Hello,

We rent prosthetic components to rehabilitation clinics. We need a passive knee joint for above-knee prostheses, with nothing to charge. Clinics lend it for trial walking, so it goes from wearer to wearer, gets knocked about and comes home wet. We expect to take 200 a year.

It must suit wearers of up to 100 kg. Count on 1,200 N along the shin, and on the same force acting 72 mm ahead of the knee when the weight is on the forefoot. The straight knee must carry that without folding, for 3 million steps. It works outdoors in rain, from -10 to 50 °C.

The shin must not swing too freely or slam straight. A clinician has to set both the resistance to bending and the strength of the return for each wearer, on the assembled leg, with hand tools. The knee should bend at least 105 degrees.

Below, it takes our 30 mm shin tube. Above, it needs the usual male pyramid for a receiver with four M8 set screws: 14.5 mm across its top, flanks of 15 degrees, on a dome 32 mm across.

Short wearers have little room, so keep it under 270 mm from its lower edge to its very top. To go under trousers it may be 115 mm wide and, with the leg straight, 95 mm deep. It should weigh no more than 1.25 kg.

The maker is a small firm that mills and turns metal. It has no tooling for castings or mouldings, and one fitter assembles everything at a bench. Our own workshop must be able to open the knee and renew what wears.

Regards,
Rental fleet manager

**Design reasoning**

**What one step does to the knee**

The forefoot case governs. 1,200 N at 72 mm makes 86 N m, which tries to straighten the knee past its stop. If the stop lies 24 mm ahead of the axle, it carries 86,400 / 24 = 3,600 N, and the axle has to hold the head down with 3,600 - 1,200 = 2,400 N. In swing the torques are only a few newton metres, so I want two separate load paths: a solid stop for standing, and a light damper for swinging.

I choose a single axis. A four-bar knee is steadier under load, but it has four axles and eight bearing seats where I need one and two, and all of them come back worn from rental. The price is that my knee has no stance lock. It stands safely only while the load line passes ahead of the axle.

**Slowing the shin without a battery**

A friction brake gives the same drag at every walking speed. Oil follows speed, but thickens in the cold, and a worn seal leaves it on the trousers. The viscosity of air changes by about a sixth between -10 and 50 °C, and a leak makes no mess. I take a sealed air cylinder with a return spring inside.

A damper beside the frame would add its 37 mm to the width, where the head, its bearings and the caps leave only 14 of the 115 mm, and it would push the head askew. It goes inside the frame, behind the axle. The crank from axle to rod pin is 31 mm long and starts 22 degrees above the rear horizontal. The distance from cylinder pivot to rod pin then falls from 148 to 103 mm, a stroke of 45 mm. A 40 mm crank would lower the forces, but it needs a stroke of about 59 mm and some 22 mm more height, which is most of what the brief leaves.

The bore is 30 mm, or 707 mm². I set the peak pressure at 8 bar, so the air pushes with 565 N. The spring adds at most 110 N, so pins and pivots are sized for 675 N.

When the knee bends, a rubber flap under the piston shuts, and air must pass a needle inside the hollow rod. I estimate 3.5 to 7 N m in a walking swing, still to be tested. When the knee straightens, the flap lifts and air returns through a 0.5 mm jet, which cushions the end of the swing. The cap's boss enters a dish in the piston, so the rod bush costs little height.

I could let the piston stop the straight knee too. But the damper's lever is then 26 mm, so the rod would see 86,400 / 26 = 3,300 N. Acting 6 mm off the rod's axis, that puts about 235 MPa of bending into its threaded section, roughly where 303 stainless yields. So the stop stays out of the damper.

**The bridge and the axle**

Four polyurethane bumpers stand on a bridge across the front of the frame, and the head's hood lands on them. Each takes 900 N on a flat face 10 mm across, or 11.5 MPa. Shims of 0.5 mm under them set the straight position. A fifth bumper stops the head at 120 degrees.

The frame is one piece of 6061-T6, milled from billet and black anodised. Bolted side plates would waste less metal, but the 3,600 N would cross their joints at every step. Milling suits 200 a year without casting tools, and asks for radii in every corner. The bridge runs into each cheek with a 1.5 mm fillet, and the three openings that end in the bridge have the same radius round their floors. Three more openings in each cheek, nine in the front wall and eight blind holes in the foot take out weight.

The head turns on a hollow 12 mm axle of hardened 420 stainless, in two PTFE-lined bushes 12 mm long. Each bush carries 1,200 N, or 8.3 MPa. From bush centre to boss centre is 14.65 mm, so the axle bends with 17.6 N m. Its section modulus is 150 mm³, which gives 117 MPa. Thrust washers of 1.5 mm leave 0.3 mm of end play.

The head is milled from 7075-T6 because of the bolt that holds the pyramid. At 25 N m an M8 bolt pulls with about 15.6 kN, and its head presses on 76 mm² with 205 MPa, which is too near the yield of 6061 for my liking. The head's flat top reaches 10.8 mm ahead of the bolt, so the pyramid would tip forward only at 15.6 × 10.8 = 168 N m, against 86. The rear of the joint starts to unload earlier, which makes it a fatigue item. The pyramid is 420 stainless, because set screws bite on it.

At the foot, the shin tube enters a 30 mm bore 40 mm deep and stands on a shoulder, so the clamp doesn't carry the weight. Two M4 screws close a 6 mm slit.

**Two settings, reached from outside**

The damper's axis lies 6 mm behind both of its pins. That lets a hex key pass down the rod behind the eye to the needle, which turns three times between shut and about 0.6 mm². The offset bends the rod, but at 675 N only with 235 × 675 / 3,300 = 48 MPa, a fifth of its yield.

The return spring has 15 working coils of 1.8 mm wire on a mean diameter of 17.4 mm, so its rate is 81,500 × 1.8⁴ / (8 × 17.4³ × 15) = 1.35 N/mm. It stands in a sealed cup that a notched ring nut raises by 4 mm. A 3 mm key through the frame's rear window turns the nut.

**Turned pieces and assembly**

Barrel, cap, base, piston and spring cup are turned from 6061. Rod, rod pin, pivot bolts, axle caps, valve seat and ring nut are 303 stainless, and the needle is brass. Bushes, seals, bumpers and standard screws are bought. There are no cables or hoses.

The fitter bolts the pyramid to the head first, because the axle later blocks the way to the bolt. He builds and leak-tests the damper on the bench, screws the bumpers into the frame, lowers the damper in and fits its two pivot bolts. Then come head, thrust washers, axle, axle caps and rod pin. Service runs the other way with hand tools. Worn bushes are pressed out, except the rod's: it gives a punch no edge, so it is replaced together with the cap. Threads that aren't settings get thread lock.

**Against the brief**

- Height: met, 238 mm straight. The pyramid's bolt is 25 mm long and ends 2 mm below the top; one of 30 mm would stand 3 mm above it and might strike the receiver.
- Width: met, 101 mm over the axle caps.
- Depth: met, 84 mm straight. The barrel swings back to 87 mm as the knee bends.
- Bending: met, 120 degrees.
- Mass: 1,110 g by the pieces' volumes, with the spring counted as wire. That is 140 g under 1.25 kg; to be weighed.
- Shin tube and pyramid: sizes met; the clamp's grip is to be tested.
- Nothing to charge: met.
- 1,200 N, also at 72 mm: met by the axle, with 117 MPa where hardened 420 endures some 400, and by the bushes, with 8.3 MPa where their kind bears about 140. The pyramid joint doesn't tip, but the fatigue of its bolt, as the rear unloads at each step, has still to be worked out. The pyramid's neck, the head, the bridge, the bumpers and the frame's foot are to be tested.
- Without folding: missed. The stop holds the knee while the load passes ahead of the axle. A load along the shin runs through the axle, and a little further back the knee folds. That needs the brake described below.
- 3 million steps: to be tested, with the bridge's roots watched first. A structural test to ISO 10328 must come before any wearer.
- Resistance to bending: adjustable on the leg; its range is to be tested, and so is the cushion against slamming straight.
- Strength of return: missed. It is adjustable on the leg, but only from 43 to 48 N with the knee straight. That is a narrow range for different wearers, and the weakest answer here after the folding. The cup needs a longer travel, and downwards, since 2 mm above its highest setting it would meet the piston in the bent knee. Each millimetre takes 1.35 N off the weakest setting and uses up some of the 32 mm of height still free; the clinicians must help to settle how many it needs, and whether a stronger spring must go with them.
- Rain, -10 to 50 °C: to be tested. The frame has drains, but they lie 5 mm above a floor that is open to the shin tube, so the tube's top needs a plug, which isn't in the model yet. The shims under the bumpers are stainless, as bare steel would rust there first, and bushes and thrust washers have bronze backs, as steel ones would have only their tin plating against the rain. Wet bronze corrodes aluminium where pressing has scratched the anodising, so the rain test must take in the bushes' seats.
- Knocks: not shown. The axle caps and the barrel's back are exposed, so drop tests must prove that knee and piston still run freely.
- 200 a year, one fitter, own repairs: met, by milling, turning and screwed joints.

The folding stays open. With weight 20 mm behind the axle the knee sees 24 N m, while the air resists with at most 565 N × 31 mm = 17.5 N m, so it folds. That can throw a wearer, so the head needs a brake which body weight closes and which holds the knee without the damper's help; its grip, also when wet, has to be worked out and tested, and it will cost weight and room. The model that follows still lacks this brake, the longer cup travel and the tube's plug, and it can't be released before all three are in. In a chair at 90 degrees the spring still pushes the shin forward with about 1.5 N m; only past 112 degrees does it hold the knee bent. And with the knee straight, the piston's guide ring is just 4.5 mm from the middle of the rod bush, so a given force on the rod makes its highest side load there; the ring's wear has to be measured over the 3 million steps.

design.py (build123d, millimetres) builds the pieces and their assembly, and ends with product, the parts list, where each made piece names the folder of its shop programs. Its other words: bodies: what moves as one, the first standing still; joins: how the copies of a body hold; joints: a tree, each at 0 in the pose drawn; holds_by: the pair that keeps a setting, or hand, or load; flexible: thin and springy; stops: copies that meet at the end of a range; loops: pins that close a linkage; couples: gears, screws, belts and cables; springs: their two ends; order: each copy with the way it comes from, and how far; show: about six seconds of the product at work; stands: false if it is held, hung or bolted down; mounted: what a wall, door or bench holds; part_of: the larger machine; carries: the load of its use; yearly: how many are made in a year; spec: the ratings, loads, sizes and flows of such a product; drives: what moves each axis. Part 1 of 2:

FILE: design.py
"""Passive single-axis prosthetic knee with a sealed air damper. The knee axle lies along x; the front is +y."""
import functools
import math

from build123d import *

# ---- Linkage: knee axle A, rod pin C, cylinder pivot B
KNEE_Z = 196
PIVOT_Y, PIVOT_Z = -1, 62
CRANK, CRANK_RISE = 31, 22  # A to C, and its angle above the rear horizontal with the knee straight
POSE, FLEXION = 22, 120
SET_BACK = 6  # the damper's axis lies behind both of its pins, which leaves the key a way down the rod

# ---- Frame. Rows: height, half width, front, rear, fullness in front, fullness behind, shoulder under the cheek
SHELL_ROWS = [(0, 25, 22, 22.5, 2.3, 2.1, 0), (30, 28.5, 24.5, 27, 2.5, 2, 0), (60, 31, 27, 31.5, 2.7, 2, 0), (90, 33.5, 30.5, 38.5, 3.5, 2, 1),
              (120, 36.5, 36.5, 42.5, 5.5, 2, 1.5), (150, 39, 40.5, 42.5, 5.5, 2, 0), (182, 40, 41, 42.5, 5.5, 2, 0)]
ROOM_ROWS = [(43, 22, 22.5, 26, 2.5, 2.3, 0), (65, 24, 24.5, 29.5, 2.7, 2.2, 0), (86, 29, 26.8, 34.5, 3.2, 2.1, 0), (107, 31, 30.5, 38.3, 3.8, 2.1, 0),
             (128, 31.4, 34.7, 40, 3.8, 2.3, 0), (149, 31.4, 37.3, 40, 3.6, 2.5, 0), (171, 31.4, 38, 40, 3.2, 2.5, 0)]
SHOULDER_AT, SHOULDER_SPREAD = -22, 12  # degrees round the section
ROOM_R, BROW_R = 8, 6
BRIDGE_Y, BRIDGE_TOP = 18, SHELL_ROWS[-1][0]
BRIDGE_ROOT_R, BRIDGE_ROOT_L = 1.5, 10  # the fillet from the bridge's top to each cheek, which runs out in the two upper openings
GAP_HALF, GAP_FLOOR, GAP_R = 32, 163, 6.5  # the head's room between the cheeks
CHEEK_HALF, CHEEK_CURVE = 41, 600  # the cheeks' faces are widest at the bridge and curve in below it
CHEEK_FRONT = [(24, 120), (27.5, 133), (31, 150), (34, 169), (35, 180), (34, 191), (31, 198), (23, 201.5)]
CHEEK_REAR = [(-7, 191), (-2.5, 181), (0, 168), (-2.5, 155), (-10.5, 139), (-19, 122)]
CHEEK_FOOT = [(-17, 117.5), (-13, 113), (-7, 111)]
CHEEK_TOP = (6, 201.5)
COLLAR = [(-50, 111.5), (-14, 119.8)]  # its rim is square to the barrel
BOSS_D, BOSS_HALF, BOSS_EDGE = 24, 46, 2
OPENING_R = 1.7
CHEEK_OPENINGS = [  # corners (y, z), the half width down to which each is cut, corner radius; the last is the teardrop
    ([(32.5, 188), (23, 189.5), (23, 185), (30, 175.5), (32.5, 181)], 30, OPENING_R),
    ([(18, 186.5), (12.5, 187.5), (9.5, 184), (10, 180), (13, 176.5), (19.5, 180)], 28.5, OPENING_R),
    ([(20.5, 177.5), (15.5, 170), (25.5, 159), (30.5, 166.5)], 25, OPENING_R),
    ([(13, 159), (9.5, 154), (12.5, 149.5), (10.5, 144.5), (28, 144.5)], 25, OPENING_R),
    ([(24, 137), (11.5, 137.5), (1.5, 128), (4, 123), (10, 120.5), (21, 125)], 25, 2.5),
    ([(16, 103.5), (8.5, 105), (0.5, 100), (3, 93), (8.5, 87), (15.5, 94)], 23, 3.3)]
BLIND_OPENINGS, FLOOR_R = 3, 1.5  # the upper openings end in the loaded bridge, and have a radius round their floors
FRONT_OPENINGS = [  # corners (x, z), mirrored to the other side
    [(12, 157.5), (16, 161.5), (22, 162), (26.5, 157.5), (25, 152.5), (20.5, 149), (14, 153)],
    [(2, 144.5), (10.5, 148), (16, 147), (19, 142), (15.5, 138.5), (8, 136), (3.5, 140)],
    [(10, 127.5), (21, 129), (23, 120), (15, 111), (10.5, 119)],
    [(3, 105), (11, 107), (17, 101), (12, 91), (4, 94)]]
FRONT_MIDDLE = [(0, 133), (-5.5, 127), (-5, 116), (0, 110), (5, 116), (5.5, 127)]
FRONT_R, FRONT_INSIDE = 2.5, 20
WINDOW_HALF, WINDOW_SILL, WINDOW_LOW, WINDOW_HIGH, WINDOW_R, WINDOW_INSIDE = 15, 70, 81, 85, 5.4, 15
TUBE_D, TUBE_DEPTH, SHOULDER_D = 30, 40, 26  # 30 mm modular shin tube
SLIT_W, SLIT_H = 6, 44
FOOT_HOLE_D, FOOT_HOLE_R, FOOT_HOLE_ANGLES, FOOT_HOLE_DEPTH = 6, 20, (-22, 0, 22, 44), 40
CLAMP_Y, CLAMP_ZS, CLAMP_SEAT, CLAMP_RECESS_D, CLAMP_HOLE_D, CLAMP_M = -18.7, (9, 19), 7.5, 7.4, 4.5, 4
LIP_XS, LIP_R = (-16, -18), 2  # where a recess runs out through the back, its knife edge is cut away
LIP = [(-6, 3.5), (0.5, 3.5), (9.5, -2.5), (2, -3.5), (-6, -3.5)]  # the outline of that cut
PIVOT_M, PIVOT_SEAT, PIVOT_RECESS_D = 10, 30, 15  # the wall holds five turns of the fine thread, which bear three times the bolt's preload
DRAIN_D, DRAIN_Y, DRAIN_Z = 3, 5, 48
BUMPERS, BUMPER_PITCH, BUMPER_Y, PAD_Z = 4, 14, 24, 176.5
BUMPER_D, BUMPER_H, BUMPER_M, BUMPER_STUD, SHIM_T = 12, 4, 4, 5, 0.5
PAD_THREAD, PAD_DRILL = 7, 10

# ---- Head, about the knee axis, z along the pyramid
AXLE_D, AXLE_BORE, AXLE_LENGTH = 12, 7, 2 * BOSS_HALF  # the caps seat on its ends, and don't draw the cheeks in
RUN = 0.02  # what a shaft is under its bush
WASHER_D, WASHER_T, END_PLAY = 24, 1.5, 0.3
HUB_R, HUB_HALF = 15, GAP_HALF - WASHER_T - END_PLAY / 2
HOOD_R, HOOD_HALF, HOOD_BACK, HOOD_TANGENT, HEAD_TOP = 24.5, 28, -4, 18, 22
STOP_Z = BRIDGE_TOP + SHIM_T + BUMPER_H - KNEE_Z
NOSE_ROWS = [(6, 26, 23.5, 13.3, 2.1, 3.6), (38, 11.5, 6.2, 8.8, 2.3, 2.3)]  # along the crank: half width, top, bottom, fullness above and below
NOSE_R = 37
SLOT_W, SLOT_END = 10.6, [(14, 27), (24, -16)]
PIN_D, PIN_SEAT, PIN_RECESS_D, PIN_M, PIN_THREAD, PIN_WASHER_T = 6, 10.5, 7.5, 3, 7, 0.5
KNEE_BUSH = (AXLE_D, 14, 12)
POCKET, POCKET_Y, POCKET_R, BOLT_SEAT, BOLT_M, BOLT_HOLE_D = (36, 25), 3, 6.5, 15, 8, 8.5
POCKET_FLOOR_R = 1.5
SPIGOT_D, SPIGOT_H, DOWEL_D, DOWEL_X, DOWEL_L, DOWEL_IN = 14, 2, 3, 10.5, 8, 5
DOWEL_PRESS, DOWEL_PILOT_D = 0.02, 2.7  # the dowel stands on the step, and is driven out through the pilot hole

# ---- Male pyramid, for the modular receiver with four M8 set screws
DOME_D, DOME_BAND, DOME_H, DOME_TOP_D, DOME_R, DOME_FOOT = 32, 6, 10.5, 19.5, 19, (27, 0.8)
PYRAMID_H, PYRAMID_W, PYRAMID_LAND, PYRAMID_FLANK, PYRAMID_ROOT = 20, 14.5, 3, 15, 2.9

# ---- Caps and pivot bolts
CAP_M, CAP_SHANK, CAP_COLLAR, CAP_H, CAP_AF, CAP_D, CAP_HOLE = 8, 10, (14.8, 1.5), 4.5, 15, 16.5, (4.5, 2)
AXLE_THREAD = 12
STUB_D, STUB_L, STUB_COLLAR, STUB_HEAD, STUB_AF, STUB_HOLE = 6, 7.5, (12.5, 4), 8, 11, (3, 1.5)

# ---- Damper
BARREL_D, BARREL_FOOT, BARREL_TOP, BORE, BORE_TOP = 37, 23, 94, 30, 88
WAIST_D, WAIST, WAIST_RAMP = 33, (33, 53), 4
BARREL_M, GLAND_M, FINE = 33, 22, 1
STATIC_CORD, STATIC_W, STATIC_DEPTH = 1.5, 2.2, 1.2
GLAND_D, GLAND_TOP_D, GLAND_TOP, GLAND_FOOT, GLAND_BOSS_D = 28, 23, 96, 79, 15.5
ROD_D, EYE_R, EYE_BUSH, ROD_BUSH = 10, 6, (PIN_D, 8, 6), (10, 12, 10)
MOVING_CORD, MOVING_W, MOVING_DEPTH = 2, 2.65, 1.7
ROD_SEAL_Z, WIPER_Z, WIPER_D, WIPER_H, WIPER_LIP_D = 89.7, 93.2, 14, 2, 12
SPANNER_D, SPANNER_R, SPANNER_DEPTH = 2, 8.9, 1.5
BASE_FOOT, BASE_STEP, BASE_TOP, BASE_LOW_D, EAR_HALF, EAR_W, EAR_ROOT_R = -8, 8, 30, 33, 20.5, 14, 3.3
PIVOT_BUSH, PIVOT_FLANGE = (STUB_D, 8, 8), (12, 1)
DIAL_D, DIAL_Z, DIAL_T, DIAL_PLAY, NOTCHES, NOTCH_D, NOTCH_DEPTH = 30, 16.8, 5, 0.2, 12, 3.2, 1.6
DIAL_SLOT_W, DIAL_SLOT_R = 32, 2.05
DIAL_EDGE = 1  # this chamfer clears the slot's round corners, so that the dial bears on its faces
CUP_M, CUP_BORE, CUP_D, CUP_TOP, CUP_FLOOR, CUP_WALL, CUP_TRAVEL, CUP_LAND = 24, 20, 25, 28, -10, 1.5, 4, 4
GUIDE_Z, GUIDE_M, GUIDE_L, KEYWAY_W, KEYWAY_DEPTH = 2, 3, 5, 3.2, 1.2
SPRING_D, SPRING_WIRE, SPRING_COILS, SPRING_FREE = 19.2, 1.8, 15, 118
# Rod, piston and valve, where they stand with the knee straight
PISTON_TOP, PISTON_RIM, PISTON_DISH, DISH_D, SPRING_SEAT, PISTON_FOOT, PISTON_PILOT_D = 86, 77.2, 77, 16.2, 74.2, 69, 14.8
PISTON_PLAY, BAND_Z, BAND_W, BAND_T, PISTON_SEAL_Z = 0.3, 78.2, 2.5, 1.5, 82
PISTON_HUB_D, PISTON_HOLE_D, FLAP_D, FLAP_HOLE_D, FLAP_T = 18.6, 6.2, 14.6, 8.7, 0.5
RETURN_R, RETURN_D, RETURN_DEPTH, JET_D = 6.2, 1, 6.5, 0.5  # the way back for the air: its jet cushions the end of extension
ROD_END, ROD_THREAD_TOP, KEY_HOLE_D, PORT_D, PORT_Z = 71, 88, 2.6, 1.5, 78
ROD_CORE, ROD_BORE, ROD_DRILL = (5.3, 89.5), (4.8, 98), (4.5, 123.5)  # diameter and top of the thread's core, the seal's bore and the stem's room
VALVE_M, VALVE_PITCH, SEAT_TOP, SEAT_BORE, SEAT_INLET = 6, 0.75, 76.5, 1, (2, 8.5)
SEAT_STEP_D, SEAT_FLANGE, SEAT_HEAD_H, SEAT_AF = 8.5, (10.5, 1), 3, 8
NEEDLE_TIP, NEEDLE_TAPER, NEEDLE_THREAD, NEEDLE_SEAL_Z, NEEDLE_STEM, NEEDLE_TOP = 75, 6, (80, 86), 92, (4.1, 95), 122.3
NEEDLE_KEY, NEEDLE_KEY_DEPTH, NEEDLE_CORD, NEEDLE_GROOVE = 2, 2.5, 1, (3.2, 1.5)
LEAD, EASE = 0.5, 0.3  # lead-in chamfers, large and small

BASE = (Align.CENTER, Align.CENTER, Align.MIN)
TOP = (Align.CENTER, Align.CENTER, Align.MAX)


def polar(r, degrees):
    return r * math.cos(math.radians(degrees)), r * math.sin(math.radians(degrees))


def linkage(flexion):
    """Length from cylinder pivot to rod pin, and the damper's lean to the rear, at that flexion."""
    back, up = polar(CRANK, CRANK_RISE - flexion)
    back, up = back + PIVOT_Y, up + KNEE_Z - PIVOT_Z
    return math.hypot(back, up), math.degrees(math.atan2(back, up))


EYE_Z = round(linkage(0)[0], 2)
REACH, LEAN = linkage(POSE)
SUNK = EYE_Z - REACH
PIN_Y, PIN_Z = polar(CRANK, 180 - CRANK_RISE)
BUMPER_PLACES = [((k - (BUMPERS - 1) / 2) * BUMPER_PITCH, BUMPER_Y, BRIDGE_TOP) for k in range(BUMPERS)]
STUB_SHOULDER = EAR_HALF + PIVOT_FLANGE[1] + 0.1
SPRING_FITTED = SPRING_SEAT - SUNK - CUP_FLOOR
NOTCH_AT = (DIAL_D + NOTCH_D) / 2 - NOTCH_DEPTH
SEAT_FOOT = PISTON_FOOT - FLAP_T - SEAT_FLANGE[1] - SEAT_HEAD_H


def half_section(points):
    """The closed (radius, z) outline of a turned piece, on the XZ plane."""
    with BuildSketch(Plane.XZ) as outline:
        with BuildLine():
            Polyline(*points, close=True)
        make_face()
    return outline.sketch


def rounded(corners, radius, plane):
    with BuildSketch(plane) as opening:
        with BuildLine():
            FilletPolyline(*corners, radius=radius, close=True)
        make_face()
    return opening.sketch.face()


def oval(plane, half_width, ahead, behind, full_ahead, full_behind, shoulder=0, count=36):
    """A smooth section, from an ellipse (fullness 2) to nearly square (6), with a swell on each side."""
    points = []
    for k in range(count):
        angle = (360 * k / count + 90) % 360 - 180
        x, y = polar(1, angle)
        depth, n = (ahead, full_ahead) if y > 0 else (behind, full_behind)
        r = (abs(x / half_width) ** n + abs(y / depth) ** n) ** (-1 / n)
        r += shoulder * math.exp(-((math.degrees(math.asin(y)) - SHOULDER_AT) / SHOULDER_SPREAD) ** 2)
        points.append(plane.from_local_coords((r * x, r * y)))
    return Face(Wire([Edge.make_spline(points, periodic=True, parameters=list(range(count + 1)))]))


def side_plane(side, at):
    """Sketch plane across the knee: its x is the frame's y, and it lies at x = side * at."""
    return Plane.YZ.offset(side * at)


def cheek_outline(plane):
    with BuildSketch(plane) as outline:
        with BuildLine():
            Spline(*CHEEK_FRONT)
            Polyline(CHEEK_FRONT[-1], CHEEK_TOP, CHEEK_REAR[0])
            Spline(*CHEEK_REAR)
            Spline(CHEEK_REAR[-1], *CHEEK_FOOT)
            Line(CHEEK_FOOT[-1], CHEEK_FRONT[0])
        make_face()
    return outline.sketch


def window_outline():
    with BuildSketch(Plane.XZ.offset(WINDOW_INSIDE)) as outline:
        with BuildLine():
            Polyline((-WINDOW_HALF, WINDOW_SILL), (WINDOW_HALF, WINDOW_SILL), (WINDOW_HALF, WINDOW_HIGH), (0, WINDOW_HIGH), (0, WINDOW_LOW), (-WINDOW_HALF, WINDOW_LOW), close=True)
        make_face()
        corners = outline.vertices()
        large = corners.filter_by(lambda v: v.Y == WINDOW_SILL or v.X == -WINDOW_HALF)
        small = [(v.X, v.Y) for v in corners if v not in large and v.Y != WINDOW_LOW]
        fillet(large, WINDOW_R)
        fillet(outline.vertices().filter_by(lambda v: (round(v.X, 6), round(v.Y, 6)) in small), OPENING_R)  # the cutter's radius
    return outline.sketch


def slit_outline():
    corners = [(-SLIT_W / 2, -5), (SLIT_W / 2, -5), (SLIT_W / 2, SLIT_H), (-SLIT_W / 2, SLIT_H)]
    return rounded(corners, OPENING_R, Plane.XZ.offset(SHOULDER_D / 2 - 1))  # its end has the cutter's radius


def front_openings():
    mirrored = [[(side * x, z) for x, z in corners] for corners in FRONT_OPENINGS for side in (-1, 1)]
    return [rounded(corners, FRONT_R, Plane.XZ.offset(-FRONT_INSIDE)) for corners in (FRONT_MIDDLE, *mirrored)]


def cheek_openings(side):
    return [rounded(corners, radius, side_plane(side, floor)) for corners, floor, radius in CHEEK_OPENINGS]


def pocket_room(floor, way, depth, radius):
    """What a cutter with a corner radius takes out over a floor."""
    with BuildPart() as room:
        extrude(floor, depth, dir=way)
        fillet(room.faces().sort_by(Axis((0, 0, 0), way))[0].edges(), radius)
    return room.part


@functools.cache
def frame_room():
    """The hollow in which the damper swings."""
    with BuildPart() as room:
        loft([oval(Plane.XY.offset(z), *row) for z, *row in ROOM_ROWS])
        fillet([edge for end in room.faces().filter_by(GeomType.PLANE) for edge in end.edges()], ROOM_R)
    return room.part


@functools.cache
def head_room():
    with BuildPart() as room:
        with Locations((0, BRIDGE_Y, GAP_FLOOR)):
            Box(2 * GAP_HALF, 80, 80, align=(Align.CENTER, Align.MAX, Align.MIN))
        fillet(room.edges(), GAP_R)
    return room.part


@functools.cache
def cheeks():
    """Both cheeks as two separate plates, with their curved faces."""
    with BuildPart() as block:
        extrude(cheek_outline(Plane.YZ), CHEEK_HALF + 1, both=True)
        for side in (-1, 1):
            with Locations((side * (CHEEK_HALF - CHEEK_CURVE), 0, BRIDGE_TOP)):
                Cylinder(CHEEK_CURVE, 200, rotation=(90, 0, 90), mode=Mode.INTERSECT)
        with Locations((0, 0, BRIDGE_TOP - 80)):
            Box(2 * ROOM_ROWS[1][1], 100, 200, align=BASE, mode=Mode.SUBTRACT)
        with Locations((0, 0, BRIDGE_TOP - BROW_R - 2)):
            Box(2 * GAP_HALF, 100, 40, align=BASE, mode=Mode.SUBTRACT)
    return block.part


def bridge_roots():
    """Section of the fillets between the bridge's top and the cheeks."""
    with BuildSketch(Plane.XZ.offset(-BRIDGE_Y)) as roots:
        with Locations((0, BRIDGE_TOP)):
            Rectangle(2 * GAP_HALF, BRIDGE_ROOT_R, align=(Align.CENTER, Align.MIN))
            RectangleRounded(2 * GAP_HALF, 4 * BRIDGE_ROOT_R, BRIDGE_ROOT_R, align=(Align.CENTER, Align.MIN), mode=Mode.SUBTRACT)
    return roots.sketch


@functools.cache
def frame_body():
    """The frame without its openings and holes."""
    room, gap, plates, roots = frame_room(), head_room(), cheeks(), bridge_roots()
    with BuildPart() as frame:
        loft([oval(Plane.XY.offset(z), *row) for z, *row in SHELL_ROWS])
        fillet(frame.faces().sort_by(Axis.Z)[-1].edges(), BROW_R)
        # The back is open above the collar
        with BuildSketch(Plane.YZ):
            with BuildLine():
                Polyline(*COLLAR, *[(y + 4, z) for y, z in CHEEK_REAR[-2:0:-1]], (4, KNEE_Z), (COLLAR[0][0], KNEE_Z), close=True)
            make_face()
        extrude(amount=BOSS_HALF, both=True, mode=Mode.SUBTRACT)
        add(plates)
        with Locations((0, 0, KNEE_Z)):
            Cylinder(BOSS_D / 2, 2 * BOSS_HALF, rotation=(0, 90, 0))
        fillet([edge for end in (0, -1) for edge in frame.faces().sort_by(Axis.X)[end].edges()], BOSS_EDGE)
        add(room, mode=Mode.SUBTRACT)
        add(gap, mode=Mode.SUBTRACT)
        with Locations((0, 0, BRIDGE_TOP)):
            Box(2 * GAP_HALF, 100, 40, align=BASE, mode=Mode.SUBTRACT)
        extrude(roots, BRIDGE_ROOT_L, dir=(0, 1, 0))
    return frame.part


def lip_cuts():
    return [rounded([(x + u, z + v) for u, v in LIP], LIP_R, Plane.XZ.offset(-CLAMP_Y)) for x, z in zip(LIP_XS, CLAMP_ZS)]


def foot_holes():
    return [(side * x, y, 0) for x, y in (polar(FOOT_HOLE_R, angle) for angle in FOOT_HOLE_ANGLES) for side in (-1, 1)]


@functools.cache
def make_frame():
    body = frame_body()
    with BuildPart() as frame:
        add(body)
        # Openings in the cheeks, the front and the back
        for side in (-1, 1):
            openings = cheek_openings(side)
            add([pocket_room(floor, (side, 0, 0), BOSS_HALF, FLOOR_R) for floor in openings[:BLIND_OPENINGS]], mode=Mode.SUBTRACT)
            extrude(openings[BLIND_OPENINGS:], side * BOSS_HALF, mode=Mode.SUBTRACT)
        extrude(front_openings(), -30, mode=Mode.SUBTRACT)
        extrude(window_outline(), 30, dir=(0, -1, 0), mode=Mode.SUBTRACT)
        # Tube clamp
        Cylinder(TUBE_D / 2, TUBE_DEPTH, align=BASE, mode=Mode.SUBTRACT)
        Cylinder(SHOULDER_D / 2, ROOM_ROWS[0][0] + 1, align=BASE, mode=Mode.SUBTRACT)
        Cone(TUBE_D / 2 + LEAD, TUBE_D / 2, LEAD, align=BASE, mode=Mode.SUBTRACT)
        extrude(slit_outline(), 25, dir=(0, -1, 0), mode=Mode.SUBTRACT)
        with Locations(side_plane(-1, CLAMP_SEAT)), Locations([(CLAMP_Y, z) for z in CLAMP_ZS]):
            Cylinder(CLAMP_RECESS_D / 2, 25, align=TOP, mode=Mode.SUBTRACT)
            Cylinder(CLAMP_HOLE_D / 2, CLAMP_SEAT, align=BASE, mode=Mode.SUBTRACT)
            Cylinder(CLAMP_M / 2, 40, align=BASE, mode=Mode.SUBTRACT)
        extrude(lip_cuts(), 10, dir=(0, -1, 0), mode=Mode.SUBTRACT)
        with Locations([Plane(place, z_dir=(0, 0, -1)) for place in foot_holes()]):
            drilled_hole(FOOT_HOLE_D, FOOT_HOLE_DEPTH)  # lighten the thick sides of the clamp
        # Knee axle, cylinder pivots and drains
        with Locations(Plane.YZ):
            with Locations((0, KNEE_Z)):
                Hole(AXLE_D / 2)
            with Locations((PIVOT_Y, PIVOT_Z)):
                Hole(PIVOT_M / 2)
            with Locations((DRAIN_Y, DRAIN_Z)):
                Hole(DRAIN_D / 2)
        for side in (-1, 1):
            with Locations(Plane((side * PIVOT_SEAT, PIVOT_Y, PIVOT_Z), z_dir=(side, 0, 0))):
                Cylinder(PIVOT_RECESS_D / 2, 10, align=BASE, mode=Mode.SUBTRACT)
            with Locations(Plane((side * BOSS_HALF, 0, KNEE_Z), z_dir=(-side, 0, 0))):
                Cone(AXLE_D / 2 + LEAD, AXLE_D / 2, LEAD, align=BASE, mode=Mode.SUBTRACT)
        # Threads of the bumpers in the bridge
        with Locations(BUMPER_PLACES):
            Cylinder(BUMPER_M / 2, 14, align=TOP, mode=Mode.SUBTRACT)
        with Locations(Plane((0, BRIDGE_Y, PAD_Z), z_dir=(0, -1, 0))):
            tapped_hole(BUMPER_M, 0.7, PAD_THREAD, PAD_DRILL)
    return frame.part


def drill_point(d):
    return d / 2 / math.tan(math.radians(59))


def tapped_hole(d, pitch, thread, drilled):
    """A blind thread, down from the current locations."""
    core = d - pitch
    Cylinder(d / 2, thread, align=TOP, mode=Mode.SUBTRACT)
    drilled_hole(core, drilled)


def drilled_hole(d, depth):
    Cylinder(d / 2, depth, align=TOP, mode=Mode.SUBTRACT)
    with Locations((0, 0, -depth)):
        Cone(0, d / 2, drill_point(d), align=TOP, mode=Mode.SUBTRACT)


def on_crank(u, v):
    """(y, z) of a point of the head that lies u along the crank and v above it."""
    (uy, uz), (vy, vz) = polar(u, 180 - CRANK_RISE), polar(v, 90 - CRANK_RISE)
    return uy + vy, uz + vz


@functools.cache
def head_nose():
    with BuildPart() as nose:
        loft([oval(Plane((0, *on_crank(u, 0)), x_dir=(1, 0, 0), z_dir=(0, *on_crank(1, 0))), *row, count=24) for u, *row in NOSE_ROWS])
        Cylinder(NOSE_R, 4 * HUB_HALF, rotation=(0, 90, 0), mode=Mode.INTERSECT)
    return nose.part


def hood_outline(plane):
    start = polar(HOOD_R, HOOD_TANGENT)
    front = start[0] + (start[1] - STOP_Z) * math.tan(math.radians(HOOD_TANGENT))
    with BuildSketch(plane) as outline:
        with BuildLine():
            back = (HOOD_BACK, math.sqrt(HOOD_R ** 2 - HOOD_BACK ** 2))
            RadiusArc(back, start, HOOD_R)
            Polyline(start, (front, STOP_Z), (HOOD_BACK, STOP_Z), back)
        make_face()
    return outline.sketch


def head_pocket():
    with BuildSketch(Plane.XY.offset(BOLT_SEAT)) as pocket:
        with Locations((0, POCKET_Y)):
            RectangleRounded(*POCKET, POCKET_R)
    return pocket.sketch


@functools.cache
def head_body():
    """The head without its pocket, slot and holes."""
    nose = head_nose()
    with BuildPart() as head:
        Cylinder(HUB_R, 2 * HUB_HALF, rotation=(0, 90, 0))
        extrude(hood_outline(Plane.YZ), HOOD_HALF, both=True)
        add(nose)
        with Locations((0, 0, HEAD_TOP)):
            Box(100, 100, 10, align=BASE, mode=Mode.SUBTRACT)
    return head.part


@functools.cache
def make_head():
    body, pocket = head_body(), head_pocket()
    with BuildPart() as head:
        add(body)
        # Seats of the knee bushes and the rod pin
        with Locations(Plane.YZ):
            Hole(KNEE_BUSH[1] / 2)
            with Locations((PIN_Y, PIN_Z)):
                Hole(PIN_D / 2)
        for side in (-1, 1):
            with Locations(Plane((side * PIN_SEAT, PIN_Y, PIN_Z), z_dir=(side, 0, 0))):
                Cylinder(PIN_RECESS_D / 2, 20, align=BASE, mode=Mode.SUBTRACT)
            with Locations(Plane((side * HUB_HALF, 0, 0), z_dir=(-side, 0, 0))):
                Cone(KNEE_BUSH[1] / 2 + LEAD, KNEE_BUSH[1] / 2, LEAD, align=BASE, mode=Mode.SUBTRACT)
        # Pocket for the centre bolt, and the pyramid's seat
        add(pocket_room(pocket, (0, 0, -1), 2 * HOOD_R, POCKET_FLOOR_R), mode=Mode.SUBTRACT)
        with Locations((0, 0, HEAD_TOP)):
            Hole(BOLT_HOLE_D / 2, HEAD_TOP)
            Hole(SPIGOT_D / 2, SPIGOT_H + 0.3)
            with Locations((DOWEL_X, 0)):
                Hole((DOWEL_D - DOWEL_PRESS) / 2, DOWEL_IN)
                Hole(DOWEL_PILOT_D / 2, HEAD_TOP - BOLT_SEAT + 1)
        # Slot for the rod's eye
        with BuildSketch(Plane.YZ):
            with BuildLine():
                Polyline(*[on_crank(u, v) for u, v in (*SLOT_END, (50, SLOT_END[1][1]), (50, SLOT_END[0][1]))], close=True)
            make_face()
        extrude(amount=SLOT_W / 2, both=True, mode=Mode.SUBTRACT)
    return head.part


def flanks(plane):
    """What is milled from two opposite faces of the pyramid: land, flank and root radius."""
    half, knee, rim, above = PYRAMID_W / 2, PYRAMID_H - PYRAMID_LAND, DOME_D / 2, PYRAMID_H + 4
    root = half - (knee - DOME_H) * math.tan(math.radians(PYRAMID_FLANK))
    with BuildSketch(plane) as waste:
        for side in (-1, 1):
            with BuildLine():
                Polyline(*[(side * r, z) for r, z in [(half, above), (half, knee), (root, DOME_H), (rim, DOME_H), (rim, above)]], close=True)
            make_face()
        fillet(waste.vertices().filter_by(lambda v: v.Y == DOME_H and abs(v.X) < half), PYRAMID_ROOT)
    return waste.sketch


def pyramid_foot():
    spigot, (foot, rise) = SPIGOT_D / 2 - RUN, DOME_FOOT
    return [(spigot - LEAD, -SPIGOT_H), (spigot, LEAD - SPIGOT_H), (spigot, 0), (foot / 2, 0), (foot / 2 + rise, rise), (DOME_D / 2, rise)]


@functools.cache
def make_pyramid():
    rim = DOME_D / 2
    with BuildPart() as pyramid:
        with BuildSketch(Plane.XZ):
            with BuildLine():
                Polyline((DOME_TOP_D / 2, DOME_H), (DOME_TOP_D / 2, PYRAMID_H), (BOLT_M / 2, PYRAMID_H), (BOLT_M / 2, -SPIGOT_H), *pyramid_foot(), (rim, DOME_BAND))
                RadiusArc((rim, DOME_BAND), (DOME_TOP_D / 2, DOME_H), -DOME_R)
            make_face()
        revolve(axis=Axis.Z)
        for plane in (Plane.XZ, Plane.YZ):
            extrude(flanks(plane), rim, both=True, mode=Mode.SUBTRACT)
        with Locations(Plane((DOWEL_X, 0, 0), z_dir=(0, 0, -1))):
            drilled_hole(DOWEL_D + 0.1, DOWEL_L - DOWEL_IN + 0.5)
    return pyramid.part


def hexagon(af, plane):
    with BuildSketch(plane) as waste:
        Circle(af)
        RegularPolygon(af / 2, 6, major_radius=False, mode=Mode.SUBTRACT)
    return waste.sketch


def thread_root(d, pitch):
    """Radius of the relief behind an outside thread."""
    return d / 2 - 0.7 * pitch


def axle_outside():
    r, end = (AXLE_D - RUN) / 2, AXLE_LENGTH / 2
    return [(r - LEAD, -end), (r, LEAD - end), (r, end - LEAD), (r - LEAD, end)]


def make_knee_axle():
    end = AXLE_LENGTH / 2
    with BuildPart() as axle:
        revolve(half_section([(AXLE_BORE / 2, -end), *axle_outside(), (AXLE_BORE / 2, end)]), Axis.Z)
        with Locations(Plane.XY.offset(end), Plane((0, 0, -end), z_dir=(0, 0, -1))):
            Cylinder(CAP_M / 2, AXLE_THREAD, align=TOP, mode=Mode.SUBTRACT)
    return axle.part


def cap_shank():
    r, root, (collar, high) = CAP_M / 2, thread_root(CAP_M, FINE), CAP_COLLAR
    return [(root, -CAP_SHANK), (r, r - root - CAP_SHANK), (r, -2), (root, -2), (root, 0), (collar / 2, 0), (collar / 2, high), (CAP_D / 2, high)]


def cap_crown():
    return [(CAP_D / 2, CAP_H - LEAD), (CAP_D / 2 - 2 * LEAD, CAP_H)]


def make_axle_cap():
    with BuildPart() as cap:
        revolve(half_section([(0, -CAP_SHANK), *cap_shank(), *cap_crown(), (0, CAP_H)]), Axis.Z)
        extrude(hexagon(CAP_AF, Plane.XY), CAP_H, mode=Mode.SUBTRACT)
        with Locations((0, 0, CAP_H)):
            drilled_hole(*CAP_HOLE)
    return cap.part


def stub_shank():
    journal, r, root, shoulder = (STUB_D - RUN) / 2, PIVOT_M / 2, thread_root(PIVOT_M, FINE), STUB_SHOULDER - PIVOT_SEAT
    tip = shoulder - STUB_L
    return [(journal - LEAD, tip), (journal, tip + LEAD), (journal, shoulder), (root, shoulder), (r, shoulder + r - root), (r, -1.5), (root, -1.5), (root, 0), (STUB_COLLAR[0] / 2, 0)]


def stub_crown():
    return [(STUB_COLLAR[0] / 2, STUB_HEAD - LEAD), (STUB_COLLAR[0] / 2 - 2 * LEAD, STUB_HEAD)]


def make_pivot_bolt():
    with BuildPart() as bolt:
        revolve(half_section([(0, stub_shank()[0][1]), *stub_shank(), *stub_crown(), (0, STUB_HEAD)]), Axis.Z)
        extrude(hexagon(STUB_AF, Plane.XY.offset(STUB_COLLAR[1])), STUB_HEAD, mode=Mode.SUBTRACT)
        with Locations((0, 0, STUB_HEAD)):
            drilled_hole(*STUB_HOLE)
    return bolt.part


def pin_outside():
    r, end = (PIN_D - RUN) / 2, PIN_SEAT
    return [(r - EASE, -end), (r, EASE - end), (r, end - EASE), (r - EASE, end)]


def make_rod_pin():
    end, core = pin_outside()[-1][1], (PIN_M - 0.5) / 2
    with BuildPart() as pin:
        revolve(half_section([(core, -end), *pin_outside(), (core, end)]), Axis.Z)
        with Locations(Plane.XY.offset(end), Plane((0, 0, -end), z_dir=(0, 0, -1))):
            Cylinder(PIN_M / 2, PIN_THREAD, align=TOP, mode=Mode.SUBTRACT)
    return pin.part


# The damper's pieces share one origin: on the barrel's axis, level with the cylinder pivot
def seal_bore(thread):
    """Diameter of the mouth in which the O-ring behind a thread seals."""
    return thread + 1


def barrel_mouth():
    mouth, r, seal = seal_bore(BARREL_M) / 2, BARREL_M / 2, BARREL_FOOT + STATIC_W + 0.2
    relief = BASE_TOP + 0.5
    return [(mouth + EASE, BARREL_FOOT), (mouth, BARREL_FOOT + 2 * EASE), (mouth, seal), (r, seal), (r, relief), (r + 0.2, relief), (r + 0.2, relief + 1.5),
            (BORE / 2 + LEAD, relief + 1.5), (BORE / 2, relief + 1.5 + 2 * LEAD), (BORE / 2, BORE_TOP)]


def barrel_neck():
    mouth, seal = seal_bore(GLAND_M) / 2, BARREL_TOP - STATIC_W - 0.2
    return [(GLAND_M / 2, BORE_TOP), (GLAND_M / 2, seal), (mouth, seal), (mouth, BARREL_TOP - 2 * EASE), (mouth + EASE, BARREL_TOP)]


def barrel_outside():
    r = BARREL_D / 2
    waist, (low, high) = WAIST_D / 2, WAIST
    return [(r - EASE, BARREL_TOP), (r, BARREL_TOP - EASE), (r, high), (waist, high - WAIST_RAMP), (waist, low + WAIST_RAMP), (r, low), (r, BARREL_FOOT + EASE), (r - EASE, BARREL_FOOT)]


def make_barrel():
    with BuildPart() as barrel:
        revolve(half_section([*barrel_mouth(), *barrel_neck(), *barrel_outside()]), Axis.Z)
    return barrel.part


def gland_outside():
    boss, r, root, groove = GLAND_BOSS_D / 2, GLAND_M / 2, seal_bore(GLAND_M) / 2 - STATIC_DEPTH, BARREL_TOP - STATIC_W
    return [(boss - EASE, GLAND_FOOT), (boss, GLAND_FOOT + EASE), (boss, BORE_TOP), (r - 0.6, BORE_TOP), (r, BORE_TOP + 0.6), (r, groove), (root, groove), (root, BARREL_TOP),
            (GLAND_D / 2, BARREL_TOP), (GLAND_D / 2, BARREL_TOP + LEAD), (GLAND_TOP_D / 2, GLAND_TOP)]


def gland_inside():
    seat, land, seal = ROD_BUSH[1] / 2, ROD_D / 2 + 0.15, ROD_D / 2 + MOVING_DEPTH
    return [(WIPER_LIP_D / 2, GLAND_TOP), (WIPER_LIP_D / 2, WIPER_Z + WIPER_H), (WIPER_D / 2, WIPER_Z + WIPER_H), (WIPER_D / 2, WIPER_Z), (land, WIPER_Z),
            (land, ROD_SEAL_Z + MOVING_W), (seal, ROD_SEAL_Z + MOVING_W), (seal, ROD_SEAL_Z), (land, ROD_SEAL_Z), (land, GLAND_FOOT + ROD_BUSH[2]),
            (seat, GLAND_FOOT + ROD_BUSH[2]), (seat, GLAND_FOOT + 2 * EASE), (seat + EASE, GLAND_FOOT)]


def make_cylinder_cap():
    with BuildPart() as cap:
        revolve(half_section([*gland_outside(), *gland_inside()]), Axis.Z)
        with Locations((0, 0, GLAND_TOP)), PolarLocations(SPANNER_R, 2):
            Hole(SPANNER_D / 2, SPANNER_DEPTH)  # for a pin spanner
    return cap.part


def base_outside():
    r, root, groove = BARREL_M / 2, seal_bore(BARREL_M) / 2 - STATIC_DEPTH, BARREL_FOOT + STATIC_W
    return [(BARREL_D / 2, BASE_STEP), (BARREL_D / 2, BARREL_FOOT - EASE), (BARREL_D / 2 - EASE, BARREL_FOOT), (root, BARREL_FOOT), (root, groove), (r, groove), (r, BASE_TOP - 0.6), (r - 0.6, BASE_TOP)]


def base_foot(plane):
    """Section of the base under its step: a ring with two ears for the pivot bushes."""
    with BuildSketch(plane) as foot:
        Circle(BASE_LOW_D / 2)
        with Locations((0, SET_BACK)):
            RectangleRounded(2 * EAR_HALF, EAR_W, 1)
        fillet(foot.vertices().filter_by(lambda v: abs(math.hypot(v.X, v.Y) - BASE_LOW_D / 2) < 0.01 and abs(abs(v.Y - SET_BACK) - EAR_W / 2) < 0.01), EAR_ROOT_R)
    return foot.sketch


def dial_slot(plane):
    with BuildSketch(plane) as slot:
        with Locations((0, DIAL_Z + (DIAL_T + DIAL_PLAY) / 2)):
            RectangleRounded(DIAL_SLOT_W, DIAL_T + DIAL_PLAY, DIAL_SLOT_R)
    return slot.sketch


def make_cylinder_base():
    with BuildPart() as base:
        revolve(half_section([(0, BASE_STEP), *base_outside(), (0, BASE_TOP)]), Axis.Z)
        extrude(base_foot(Plane.XY.offset(BASE_FOOT)), BASE_STEP - BASE_FOOT)
        Hole(CUP_D / 2)
        with Locations((0, 0, BASE_TOP)):
            Cone(CUP_D / 2, CUP_D / 2 + EASE, 2 * EASE, align=TOP, mode=Mode.SUBTRACT)
        extrude(dial_slot(Plane.XZ), BARREL_D, both=True, mode=Mode.SUBTRACT)
        with Locations([Plane((side * EAR_HALF, SET_BACK, 0), z_dir=(side, 0, 0)) for side in (-1, 1)]):
            Cylinder(PIVOT_BUSH[1] / 2, EAR_HALF, align=TOP, mode=Mode.SUBTRACT)
            Cone(PIVOT_BUSH[1] / 2, PIVOT_BUSH[1] / 2 + LEAD, LEAD, align=TOP, mode=Mode.SUBTRACT)
        with Locations(Plane((0, 0, GUIDE_Z), z_dir=(0, -1, 0))):
            Cylinder(GUIDE_M / 2, BARREL_D, align=BASE, mode=Mode.SUBTRACT)
    return base.part


def dial_outside():
    r, top = DIAL_D / 2, DIAL_Z + DIAL_T
    return [(r - DIAL_EDGE, DIAL_Z), (r, DIAL_Z + DIAL_EDGE), (r, top - DIAL_EDGE), (r - DIAL_EDGE, top)]


def make_dial():
    with BuildPart() as dial:
        revolve(half_section([(CUP_M / 2, DIAL_Z), *dial_outside(), (CUP_M / 2, DIAL_Z + DIAL_T)]), Axis.Z)
        with Locations((0, 0, DIAL_Z)), PolarLocations(NOTCH_AT, NOTCHES):
            Cylinder(NOTCH_D / 2, DIAL_T, align=BASE, mode=Mode.SUBTRACT)
    return dial.part


def cup_outside():
    land, root, r, foot, under = (CUP_D - 0.1) / 2, CUP_D / 2 - STATIC_DEPTH, CUP_M / 2, CUP_FLOOR - CUP_WALL, CUP_TOP - CUP_LAND
    return [(root, foot), (r, foot + r - root), (r, under - 1.5), (root, under - 1.5), (root, under), (land, under), (land, under + 1), (root, under + 1), (root, CUP_TOP - 1),
            (land, CUP_TOP - 1), (land, CUP_TOP - EASE), (land - EASE, CUP_TOP)]


def cup_inside():
    return [(CUP_BORE / 2 + LEAD, CUP_TOP), (CUP_BORE / 2, CUP_TOP - 2 * LEAD), (CUP_BORE / 2, CUP_FLOOR)]


def keyway(plane):
    with BuildSketch(plane) as slot:
        with Locations((0, GUIDE_Z)):
            SlotCenterToCenter(CUP_TRAVEL + GUIDE_M - KEYWAY_W, KEYWAY_W, rotation=90)
    return slot.sketch


def make_spring_seat():
    with BuildPart() as cup:
        revolve(half_section([(0, CUP_FLOOR - CUP_WALL), *cup_outside(), *cup_inside(), (0, CUP_FLOOR)]), Axis.Z)
        extrude(keyway(Plane.XZ.offset(CUP_M / 2 - KEYWAY_DEPTH)), 3, mode=Mode.SUBTRACT)
    return cup.part


def piston_outside():
    r, pilot, hub = (BORE - PISTON_PLAY) / 2, PISTON_PILOT_D / 2, PISTON_HUB_D / 2
    band, seal = BORE / 2 - BAND_T, BORE / 2 - MOVING_DEPTH
    return [(pilot, PISTON_FOOT), (pilot, SPRING_SEAT), (hub, SPRING_SEAT), (hub, PISTON_RIM), (r - EASE, PISTON_RIM), (r, PISTON_RIM + EASE),
            (r, BAND_Z), (band, BAND_Z), (band, BAND_Z + MOVING_W), (r, BAND_Z + MOVING_W),
            (r, PISTON_SEAL_Z), (seal, PISTON_SEAL_Z), (seal, PISTON_SEAL_Z + MOVING_W), (r, PISTON_SEAL_Z + MOVING_W), (r, PISTON_TOP - EASE), (r - EASE, PISTON_TOP)]


def piston_inside():
    return [(DISH_D / 2, PISTON_TOP), (DISH_D / 2, PISTON_DISH), (ROD_D / 2, PISTON_DISH), (ROD_D / 2, ROD_END), (PISTON_HOLE_D / 2, ROD_END), (PISTON_HOLE_D / 2, PISTON_FOOT)]


def make_piston():
    with BuildPart() as piston:
        revolve(half_section([*piston_outside(), *piston_inside()]), Axis.Z)
        with Locations((RETURN_R, 0, PISTON_DISH)):
            drilled_hole(RETURN_D, RETURN_DEPTH)
            Hole(JET_D / 2, PISTON_DISH - PISTON_FOOT)
    return piston.part


def make_piston_rod():
    r, crown = (ROD_D - RUN) / 2, EYE_Z + EYE_R
    with BuildPart() as rod:
        # Shank with a domed top, and the eye that runs forward from it
        with BuildSketch(Plane.XZ) as shank:
            with BuildLine():
                Polyline((0, crown), (0, ROD_END), (r - LEAD, ROD_END), (r, ROD_END + 2 * LEAD), (r, crown - r))
                RadiusArc((r, crown - r), (0, crown), -r)
            make_face()
        revolve(axis=Axis.Z)
        with BuildSketch(Plane.XZ):
            with BuildLine():
                Polyline((-r, crown - r), (-r, EYE_Z - EYE_R), (r, EYE_Z - EYE_R), (r, crown - r))
                RadiusArc((r, crown - r), (0, crown), -r)
                RadiusArc((0, crown), (-r, crown - r), -r)
            make_face()
        extrude(amount=SET_BACK + EYE_R + 1, dir=(0, 1, 0))
        with BuildSketch(Plane.YZ):
            with Locations((SET_BACK, EYE_Z)):
                Rectangle(2 * EYE_R, 4 * EYE_R, align=(Align.MIN, Align.CENTER))
                Circle(EYE_R, mode=Mode.SUBTRACT)
        extrude(amount=ROD_D, both=True, mode=Mode.SUBTRACT)
        with Locations(Plane.YZ), Locations((SET_BACK, EYE_Z)):
            Cylinder(EYE_BUSH[1] / 2, 2 * ROD_D, mode=Mode.SUBTRACT)
        # Valve chamber, its port, and the way for the key
        with Locations(Plane((0, 0, ROD_END), z_dir=(0, 0, -1))):
            Cylinder(VALVE_M / 2, ROD_THREAD_TOP - ROD_END, align=TOP, mode=Mode.SUBTRACT)
            drilled_hole(ROD_CORE[0], ROD_CORE[1] - ROD_END)
            Cylinder(ROD_BORE[0] / 2, ROD_BORE[1] - ROD_END, align=TOP, mode=Mode.SUBTRACT)
            drilled_hole(ROD_DRILL[0], ROD_DRILL[1] - ROD_END)
            Cylinder(KEY_HOLE_D / 2, crown, align=TOP, mode=Mode.SUBTRACT)
        with Locations(Plane.YZ), Locations((0, PORT_Z)):
            Cylinder(PORT_D / 2, ROD_D, align=BASE, mode=Mode.SUBTRACT)
    return rod.part


def seat_shank():
    r, root, step, under = VALVE_M / 2, thread_root(VALVE_M, VALVE_PITCH), SEAT_STEP_D / 2, PISTON_FOOT - FLAP_T
    return [(SEAT_FLANGE[0] / 2, under), (step, under), (step, PISTON_FOOT), (root, PISTON_FOOT), (root, PISTON_FOOT + 1.5), (r, PISTON_FOOT + 1.5), (r, SEAT_TOP + root - r), (root, SEAT_TOP)]


def make_valve_seat():
    with BuildPart() as seat:
        revolve(half_section([(SEAT_BORE / 2, SEAT_FOOT), (SEAT_FLANGE[0] / 2, SEAT_FOOT), *seat_shank(), (SEAT_BORE / 2, SEAT_TOP)]), Axis.Z)
        extrude(hexagon(SEAT_AF, Plane.XY.offset(SEAT_FOOT)), SEAT_HEAD_H, mode=Mode.SUBTRACT)
        with Locations(Plane((0, 0, SEAT_FOOT), z_dir=(0, 0, -1))):
            drilled_hole(*SEAT_INLET)
    return seat.part


def needle_outside():
    r, root, land, stem = VALVE_M / 2, thread_root(VALVE_M, VALVE_PITCH), ROD_BORE[0] / 2 - 0.05, NEEDLE_STEM[0] / 2
    (low, high), (groove, wide) = NEEDLE_THREAD, NEEDLE_GROOVE
    cone = [(SEAT_BORE / 2 + (z - SEAT_TOP - VALVE_PITCH) * math.tan(math.radians(NEEDLE_TAPER)), z) for z in (NEEDLE_TIP, low)]
    return [*cone, (root, low), (r, low + r - root), (r, high), (land, high), (land, NEEDLE_SEAL_Z), (groove / 2, NEEDLE_SEAL_Z), (groove / 2, NEEDLE_SEAL_Z + wide),
            (land, NEEDLE_SEAL_Z + wide), (land, NEEDLE_STEM[1]), (stem, NEEDLE_STEM[1] + 2 * EASE), (stem, NEEDLE_TOP - EASE), (stem - EASE, NEEDLE_TOP)]


def make_needle():
    with BuildPart() as needle:
        revolve(half_section([(0, NEEDLE_TIP), *needle_outside(), (0, NEEDLE_TOP)]), Axis.Z)
        with Locations((0, 0, NEEDLE_TOP)):
            drilled_hole(NEEDLE_KEY + 0.05, NEEDLE_KEY_DEPTH + 0.8)
            Cone(NEEDLE_KEY / 2, NEEDLE_KEY / 2 + EASE, EASE, align=TOP, mode=Mode.SUBTRACT)
        with BuildSketch(Plane.XY.offset(NEEDLE_TOP)):
            RegularPolygon((NEEDLE_KEY + 0.04) / 2, 6, major_radius=False)
        extrude(amount=-NEEDLE_KEY_DEPTH, mode=Mode.SUBTRACT)
    return needle.part


def ring(bore, outside, high):
    with BuildPart() as plain:
        Cylinder(outside / 2, high, align=BASE)
        Hole(bore / 2)
    return plain.part


def make_valve_flap():
    return ring(FLAP_HOLE_D, FLAP_D, FLAP_T)


def make_spring():
    return ring(SPRING_D - 2 * SPRING_WIRE, SPRING_D, SPRING_FITTED)


# ---- Bought parts
def make_cap_screw(d, length, head, key):
    """ISO 4762."""
    tip = min(0.12 * d, 0.6)
    with BuildPart() as screw:
        revolve(half_section([(0, -length), (d / 2 - tip, -length), (d / 2, tip - length), (d / 2, 0), (head / 2, 0), (head / 2, 0.9 * d), (head / 2 - 0.09 * d, d), (0, d)]), Axis.Z)
        with BuildSketch(Plane.XY.offset(d)):
            RegularPolygon(key / 2, 6, major_radius=False)
        extrude(amount=-0.55 * d, mode=Mode.SUBTRACT)
    return screw.part


def make_guide_screw():
    """ISO 4026."""
    r = GUIDE_M / 2
    with BuildPart() as screw:
        revolve(half_section([(0, -GUIDE_L), (r - 0.36, -GUIDE_L), (r, 0.36 - GUIDE_L), (r, 0), (0, 0)]), Axis.Z)
        with BuildSketch():
            RegularPolygon(r / 2, 6, major_radius=False)
        extrude(amount=-1.95, mode=Mode.SUBTRACT)
    return screw.part


def make_dowel():
    with BuildPart() as dowel:
        Cylinder(DOWEL_D / 2, DOWEL_L, align=BASE)
        chamfer(dowel.edges().filter_by(GeomType.CIRCLE), EASE)
    return dowel.part


def make_bush(bore, outside, length, flange=None):
    """Wrapped bronze bush lined with sintered bronze and PTFE. With a flange, that seats on z = 0."""
    r, big = bore / 2, outside / 2
    if flange:
        foot = flange[1] - length
        outline = [(r, foot), (big - 0.2, foot), (big, foot + 0.6), (big, 0), (flange[0] / 2, 0), (flange[0] / 2, flange[1]), (r + LEAD, flange[1]), (r, flange[1] - LEAD)]
    else:
        outline = [(r, 0.2), (r + 0.2, 0), (big - 0.2, 0), (big, 0.6), (big, length - 0.6), (big - 0.2, length), (r + 0.2, length), (r, length - 0.2)]
    with BuildPart() as bush:
        revolve(half_section(outline), Axis.Z)
    return bush.part


def make_o_ring(bore, cord):
    with BuildPart() as seal:
        Torus((bore + cord) / 2, cord / 2)
    return seal.part


def make_wiper():
    r = ROD_D / 2
    with BuildPart() as wiper:
        revolve(half_section([(r + 0.3, 0), (WIPER_D / 2, 0), (WIPER_D / 2, WIPER_H), (r + 0.9, WIPER_H), (r + 0.3, GLAND_TOP - WIPER_Z), (r - 0.05, GLAND_TOP - WIPER_Z)]), Axis.Z)
    return wiper.part


def make_guide_ring():
    with BuildPart() as band:
        add(ring(BORE - 2 * BAND_T, BORE - 0.06, BAND_W))
        Box(BORE, 1, BAND_W, align=(Align.MIN, Align.CENTER, Align.MIN), mode=Mode.SUBTRACT)  # its gap
    return band.part


def make_bumper():
    with BuildPart() as bumper:
        Cylinder(BUMPER_D / 2, BUMPER_H, align=BASE)
        fillet(bumper.edges().sort_by(Axis.Z)[-1], 1)
        Cylinder(BUMPER_M / 2, BUMPER_STUD, align=TOP)
    return bumper.part


# ---- Places
ON_HEAD = Location((0, 0, KNEE_Z), (POSE, 0, 0))
ON_BARREL = Location((0, PIVOT_Y, PIVOT_Z), (LEAN, 0, 0)) * Location((0, -SET_BACK, 0))
ON_ROD = ON_BARREL * Location((0, 0, -SUNK))
SIDES = (-1, 1)
O_RINGS = {"Piston seal": (26, MOVING_CORD), "Rod seal": (10, MOVING_CORD), "Base seal": (31.5, STATIC_CORD), "Cap seal": (20.5, STATIC_CORD), "Seat seal": (22.5, STATIC_CORD), "Needle seal": (3, NEEDLE_CORD)}


def across(side, x, y=0, z=0, turn=0):
    """A place on that side, x from the middle, with the piece's z pointing outward."""
    return Location((side * x, y, z), (0, side * 90, turn))


def level(z):
    return Location((0, 0, z))

if __name__ == "__main__":
    axle_cap, pivot_bolt, bumper = make_axle_cap(), make_pivot_bolt(), make_bumper()
    knee_bush, pivot_bush = make_bush(*KNEE_BUSH), make_bush(*PIVOT_BUSH, PIVOT_FLANGE)
    thrust_washer, pin_washer, shim = ring(AXLE_D + 0.1, WASHER_D, WASHER_T), ring(3.2, 7, PIN_WASHER_T), ring(4, 8, SHIM_T)
    clamp_screw, pin_screw = make_cap_screw(CLAMP_M, 20, 7, 3), make_cap_screw(PIN_M, 6, 5.5, 2.5)
    assembly = Compound(children=[
        Location() * make_frame(),  # Frame-1
        across(1, 0, 0, KNEE_Z) * make_knee_axle(),  # Knee axle-1
        *[across(side, BOSS_HALF, 0, KNEE_Z, 30) * axle_cap for side in SIDES],  # Axle cap
        *[across(side, HUB_HALF + END_PLAY / 4, 0, KNEE_Z) * thrust_washer for side in SIDES],  # Thrust washer
        *[across(side, PIVOT_SEAT, PIVOT_Y, PIVOT_Z) * pivot_bolt for side in SIDES],  # Pivot bolt
        *[across(-1, CLAMP_SEAT, CLAMP_Y, z) * clamp_screw for z in CLAMP_ZS],  # Clamp screw
        *[Location(place) * shim for place in BUMPER_PLACES],  # Bumper shim
        *[Location(place) * level(SHIM_T) * bumper for place in BUMPER_PLACES],  # Bumper
        Location((0, BRIDGE_Y, PAD_Z), (90, 0, 0)) * bumper,  # Bumper-5
        ON_HEAD * make_head(),  # Head-1
        ON_HEAD * level(HEAD_TOP) * make_pyramid(),  # Pyramid-1
        ON_HEAD * Location((0, 0, BOLT_SEAT), (180, 0, 0)) * make_cap_screw(BOLT_M, 25, 13, 6),  # Centre bolt-1
        ON_HEAD * Location((DOWEL_X, 0, HEAD_TOP - DOWEL_IN)) * make_dowel(),  # Dowel-1
        *[ON_HEAD * across(side, HUB_HALF - KNEE_BUSH[2]) * knee_bush for side in SIDES],  # Knee bush
        ON_HEAD * across(1, 0, PIN_Y, PIN_Z) * make_rod_pin(),  # Rod pin-1
        *[ON_HEAD * across(side, PIN_SEAT, PIN_Y, PIN_Z) * pin_washer for side in SIDES],  # Pin washer
        *[ON_HEAD * across(side, PIN_SEAT + PIN_WASHER_T, PIN_Y, PIN_Z) * pin_screw for side in SIDES],  # Pin screw
        ON_BARREL * make_barrel(),  # Barrel-1
        ON_BARREL * make_cylinder_cap(),  # Cylinder cap-1
        ON_BARREL * level(BARREL_TOP - STATIC_W / 2) * make_o_ring(*O_RINGS["Cap seal"]),  # Cap seal-1
        ON_BARREL * level(GLAND_FOOT) * make_bush(*ROD_BUSH),  # Rod bush-1
        ON_BARREL * level(ROD_SEAL_Z + MOVING_W / 2) * make_o_ring(*O_RINGS["Rod seal"]),  # Rod seal-1
        ON_BARREL * level(WIPER_Z) * make_wiper(),  # Wiper-1
        ON_BARREL * make_cylinder_base(),  # Cylinder base-1
        ON_BARREL * level(BARREL_FOOT + STATIC_W / 2) * make_o_ring(*O_RINGS["Base seal"]),  # Base seal-1
        *[ON_BARREL * across(side, EAR_HALF, SET_BACK) * pivot_bush for side in SIDES],  # Pivot bush
        ON_BARREL * Location((0, KEYWAY_DEPTH - CUP_M / 2 - 0.2 - GUIDE_L, GUIDE_Z), (90, 0, 0)) * make_guide_screw(),  # Guide screw-1
        ON_BARREL * make_dial(),  # Dial-1
        ON_BARREL * make_spring_seat(),  # Spring seat-1
        ON_BARREL * level(CUP_TOP - CUP_LAND / 2) * make_o_ring(*O_RINGS["Seat seal"]),  # Seat seal-1
        ON_BARREL * level(CUP_FLOOR) * make_spring(),  # Spring-1
        ON_ROD * make_piston_rod(),  # Piston rod-1
        ON_ROD * across(1, -EYE_BUSH[2] / 2, SET_BACK, EYE_Z) * make_bush(*EYE_BUSH),  # Eye bush-1
        ON_ROD * make_piston(),  # Piston-1
        ON_ROD * level(PISTON_SEAL_Z + MOVING_W / 2) * make_o_ring(*O_RINGS["Piston seal"]),  # Piston seal-1
        ON_ROD * level(BAND_Z + (MOVING_W - BAND_W) / 2) * make_guide_ring(),  # Guide ring-1
        ON_ROD * level(PISTON_FOOT - FLAP_T) * make_valve_flap(),  # Valve flap-1
        ON_ROD * make_valve_seat(),  # Valve seat-1
        ON_ROD * make_needle(),  # Needle-1
        ON_ROD * level(NEEDLE_SEAL_Z + NEEDLE_GROOVE[1] / 2) * make_o_ring(*O_RINGS["Needle seal"]),  # Needle seal-1
    ])


def point(place, x=0, y=0, z=0):
    return [round(v, 3) for v in (place * Location((x, y, z))).position]


def thread(male, d, pitch, start, end):
    """A thread between two points, or between two heights on the z axis."""
    start, end = [list(p) if isinstance(p, tuple) else [0, 0, p] for p in (start, end)]
    return {"male": male, "d": d, "pitch": pitch, "from": start, "to": end}


def made(folder, material, finish, *threads):
    return {"folder": folder, "material": material, "finish": finish, **({"threads": list(threads)} if threads else {})}


def lined_bush(name, grams):
    return {"bought": f"{name}, bronze back", "material": "bronze strip with sintered bronze and PTFE lining", "finish": "bronze", "grams": grams}


def put(copy, way, travel, **more):
    return {"put": [copy], "from": list(way), "travel": travel, **more}


def both(piece, travel):
    """One copy from each side."""
    return [put(f"{piece}-{k}", (side, 0, 0), travel) for k, side in enumerate(SIDES, 1)]


def opened(copy):
    # Only the guide ring is split: O-rings and wiper are stretched or folded into their grooves
    return {"put": [copy], "in_place": "opened"}


UP, DOWN = (0, *polar(1, 90 + LEAN)), (0, *polar(1, LEAN - 90))
BACK, HEAD_UP, HEAD_DOWN = (0, *polar(1, 180 + LEAN)), (0, *polar(1, 90 + POSE)), (0, *polar(1, POSE - 90))
BLACK, STEEL, ALUMINIUM, STAINLESS = "black anodised aluminium", "stainless steel", "aluminium 6061-T6", "stainless steel 303"

product = {
    "name": "Passive pneumatic prosthetic knee",
    "yearly": 200,
    "part_of": "above-knee prosthesis",
    "pieces": {
        "Frame": made("frame", ALUMINIUM, BLACK, *[thread(False, PIVOT_M, FINE, (side * PIVOT_SEAT, PIVOT_Y, PIVOT_Z), (side * ROOM_ROWS[1][1], PIVOT_Y, PIVOT_Z)) for side in SIDES]),
        "Head": made("head", "aluminium 7075-T6", BLACK),
        "Pyramid": made("pyramid", "stainless steel 420", STEEL),
        "Knee axle": made("knee_axle", "stainless steel 420", STEEL, *[thread(False, CAP_M, FINE, side * AXLE_LENGTH / 2, side * (AXLE_LENGTH / 2 - AXLE_THREAD)) for side in SIDES]),
        "Axle cap": made("axle_cap", STAINLESS, STEEL, thread(True, CAP_M, FINE, -2, -CAP_SHANK)),
        "Pivot bolt": made("pivot_bolt", STAINLESS, STEEL, thread(True, PIVOT_M, FINE, -1.5, STUB_SHOULDER - PIVOT_SEAT)),
        "Rod pin": made("rod_pin", STAINLESS, STEEL),
        "Barrel": made("barrel", ALUMINIUM, BLACK, thread(False, BARREL_M, FINE, barrel_mouth()[3][1], barrel_mouth()[4][1]), thread(False, GLAND_M, FINE, barrel_neck()[1][1], BORE_TOP)),
        "Cylinder cap": made("cylinder_cap", ALUMINIUM, BLACK, thread(True, GLAND_M, FINE, BARREL_TOP - STATIC_W, BORE_TOP)),
        "Cylinder base": made("cylinder_base", ALUMINIUM, BLACK, thread(True, BARREL_M, FINE, BARREL_FOOT + STATIC_W, BASE_TOP)),
        "Dial": made("dial", STAINLESS, STEEL, thread(False, CUP_M, FINE, DIAL_Z, DIAL_Z + DIAL_T)),
        "Spring seat": made("spring_seat", ALUMINIUM, BLACK, thread(True, CUP_M, FINE, CUP_FLOOR - CUP_WALL, cup_outside()[2][1])),
        "Spring": made("spring", "spring steel", "blackened steel"),
        "Piston rod": made("piston_rod", STAINLESS, "polished stainless steel", thread(False, VALVE_M, VALVE_PITCH, ROD_END, ROD_THREAD_TOP)),
        "Piston": made("piston", ALUMINIUM, "aluminium"),
        "Valve flap": made("valve_flap", "rubber NBR", "black rubber"),
        "Valve seat": made("valve_seat", STAINLESS, STEEL, thread(True, VALVE_M, VALVE_PITCH, PISTON_FOOT + 1.5, SEAT_TOP)),
        "Needle": made("needle", "brass C360", "brass", thread(True, VALVE_M, VALVE_PITCH, *NEEDLE_THREAD)),
        "Centre bolt": {"bought": "ISO4762 M8x25 12.9", "finish": "zinc flake steel"},
        "Clamp screw": {"bought": "ISO4762 M4x20 12.9", "finish": "black zinc flake steel"},
        "Pin screw": {"bought": "ISO4762 M3x6", "finish": STEEL},
        "Pin washer": {"bought": "ISO7089 M3", "finish": STEEL},
        "Guide screw": {"bought": "ISO4026 M3x5", "finish": STEEL},
        "Dowel": {"bought": "ISO2338 3x8", "finish": STEEL},
        "Knee bush": lined_bush("wrapped composite bush 12 x 14 x 12", 4.1),
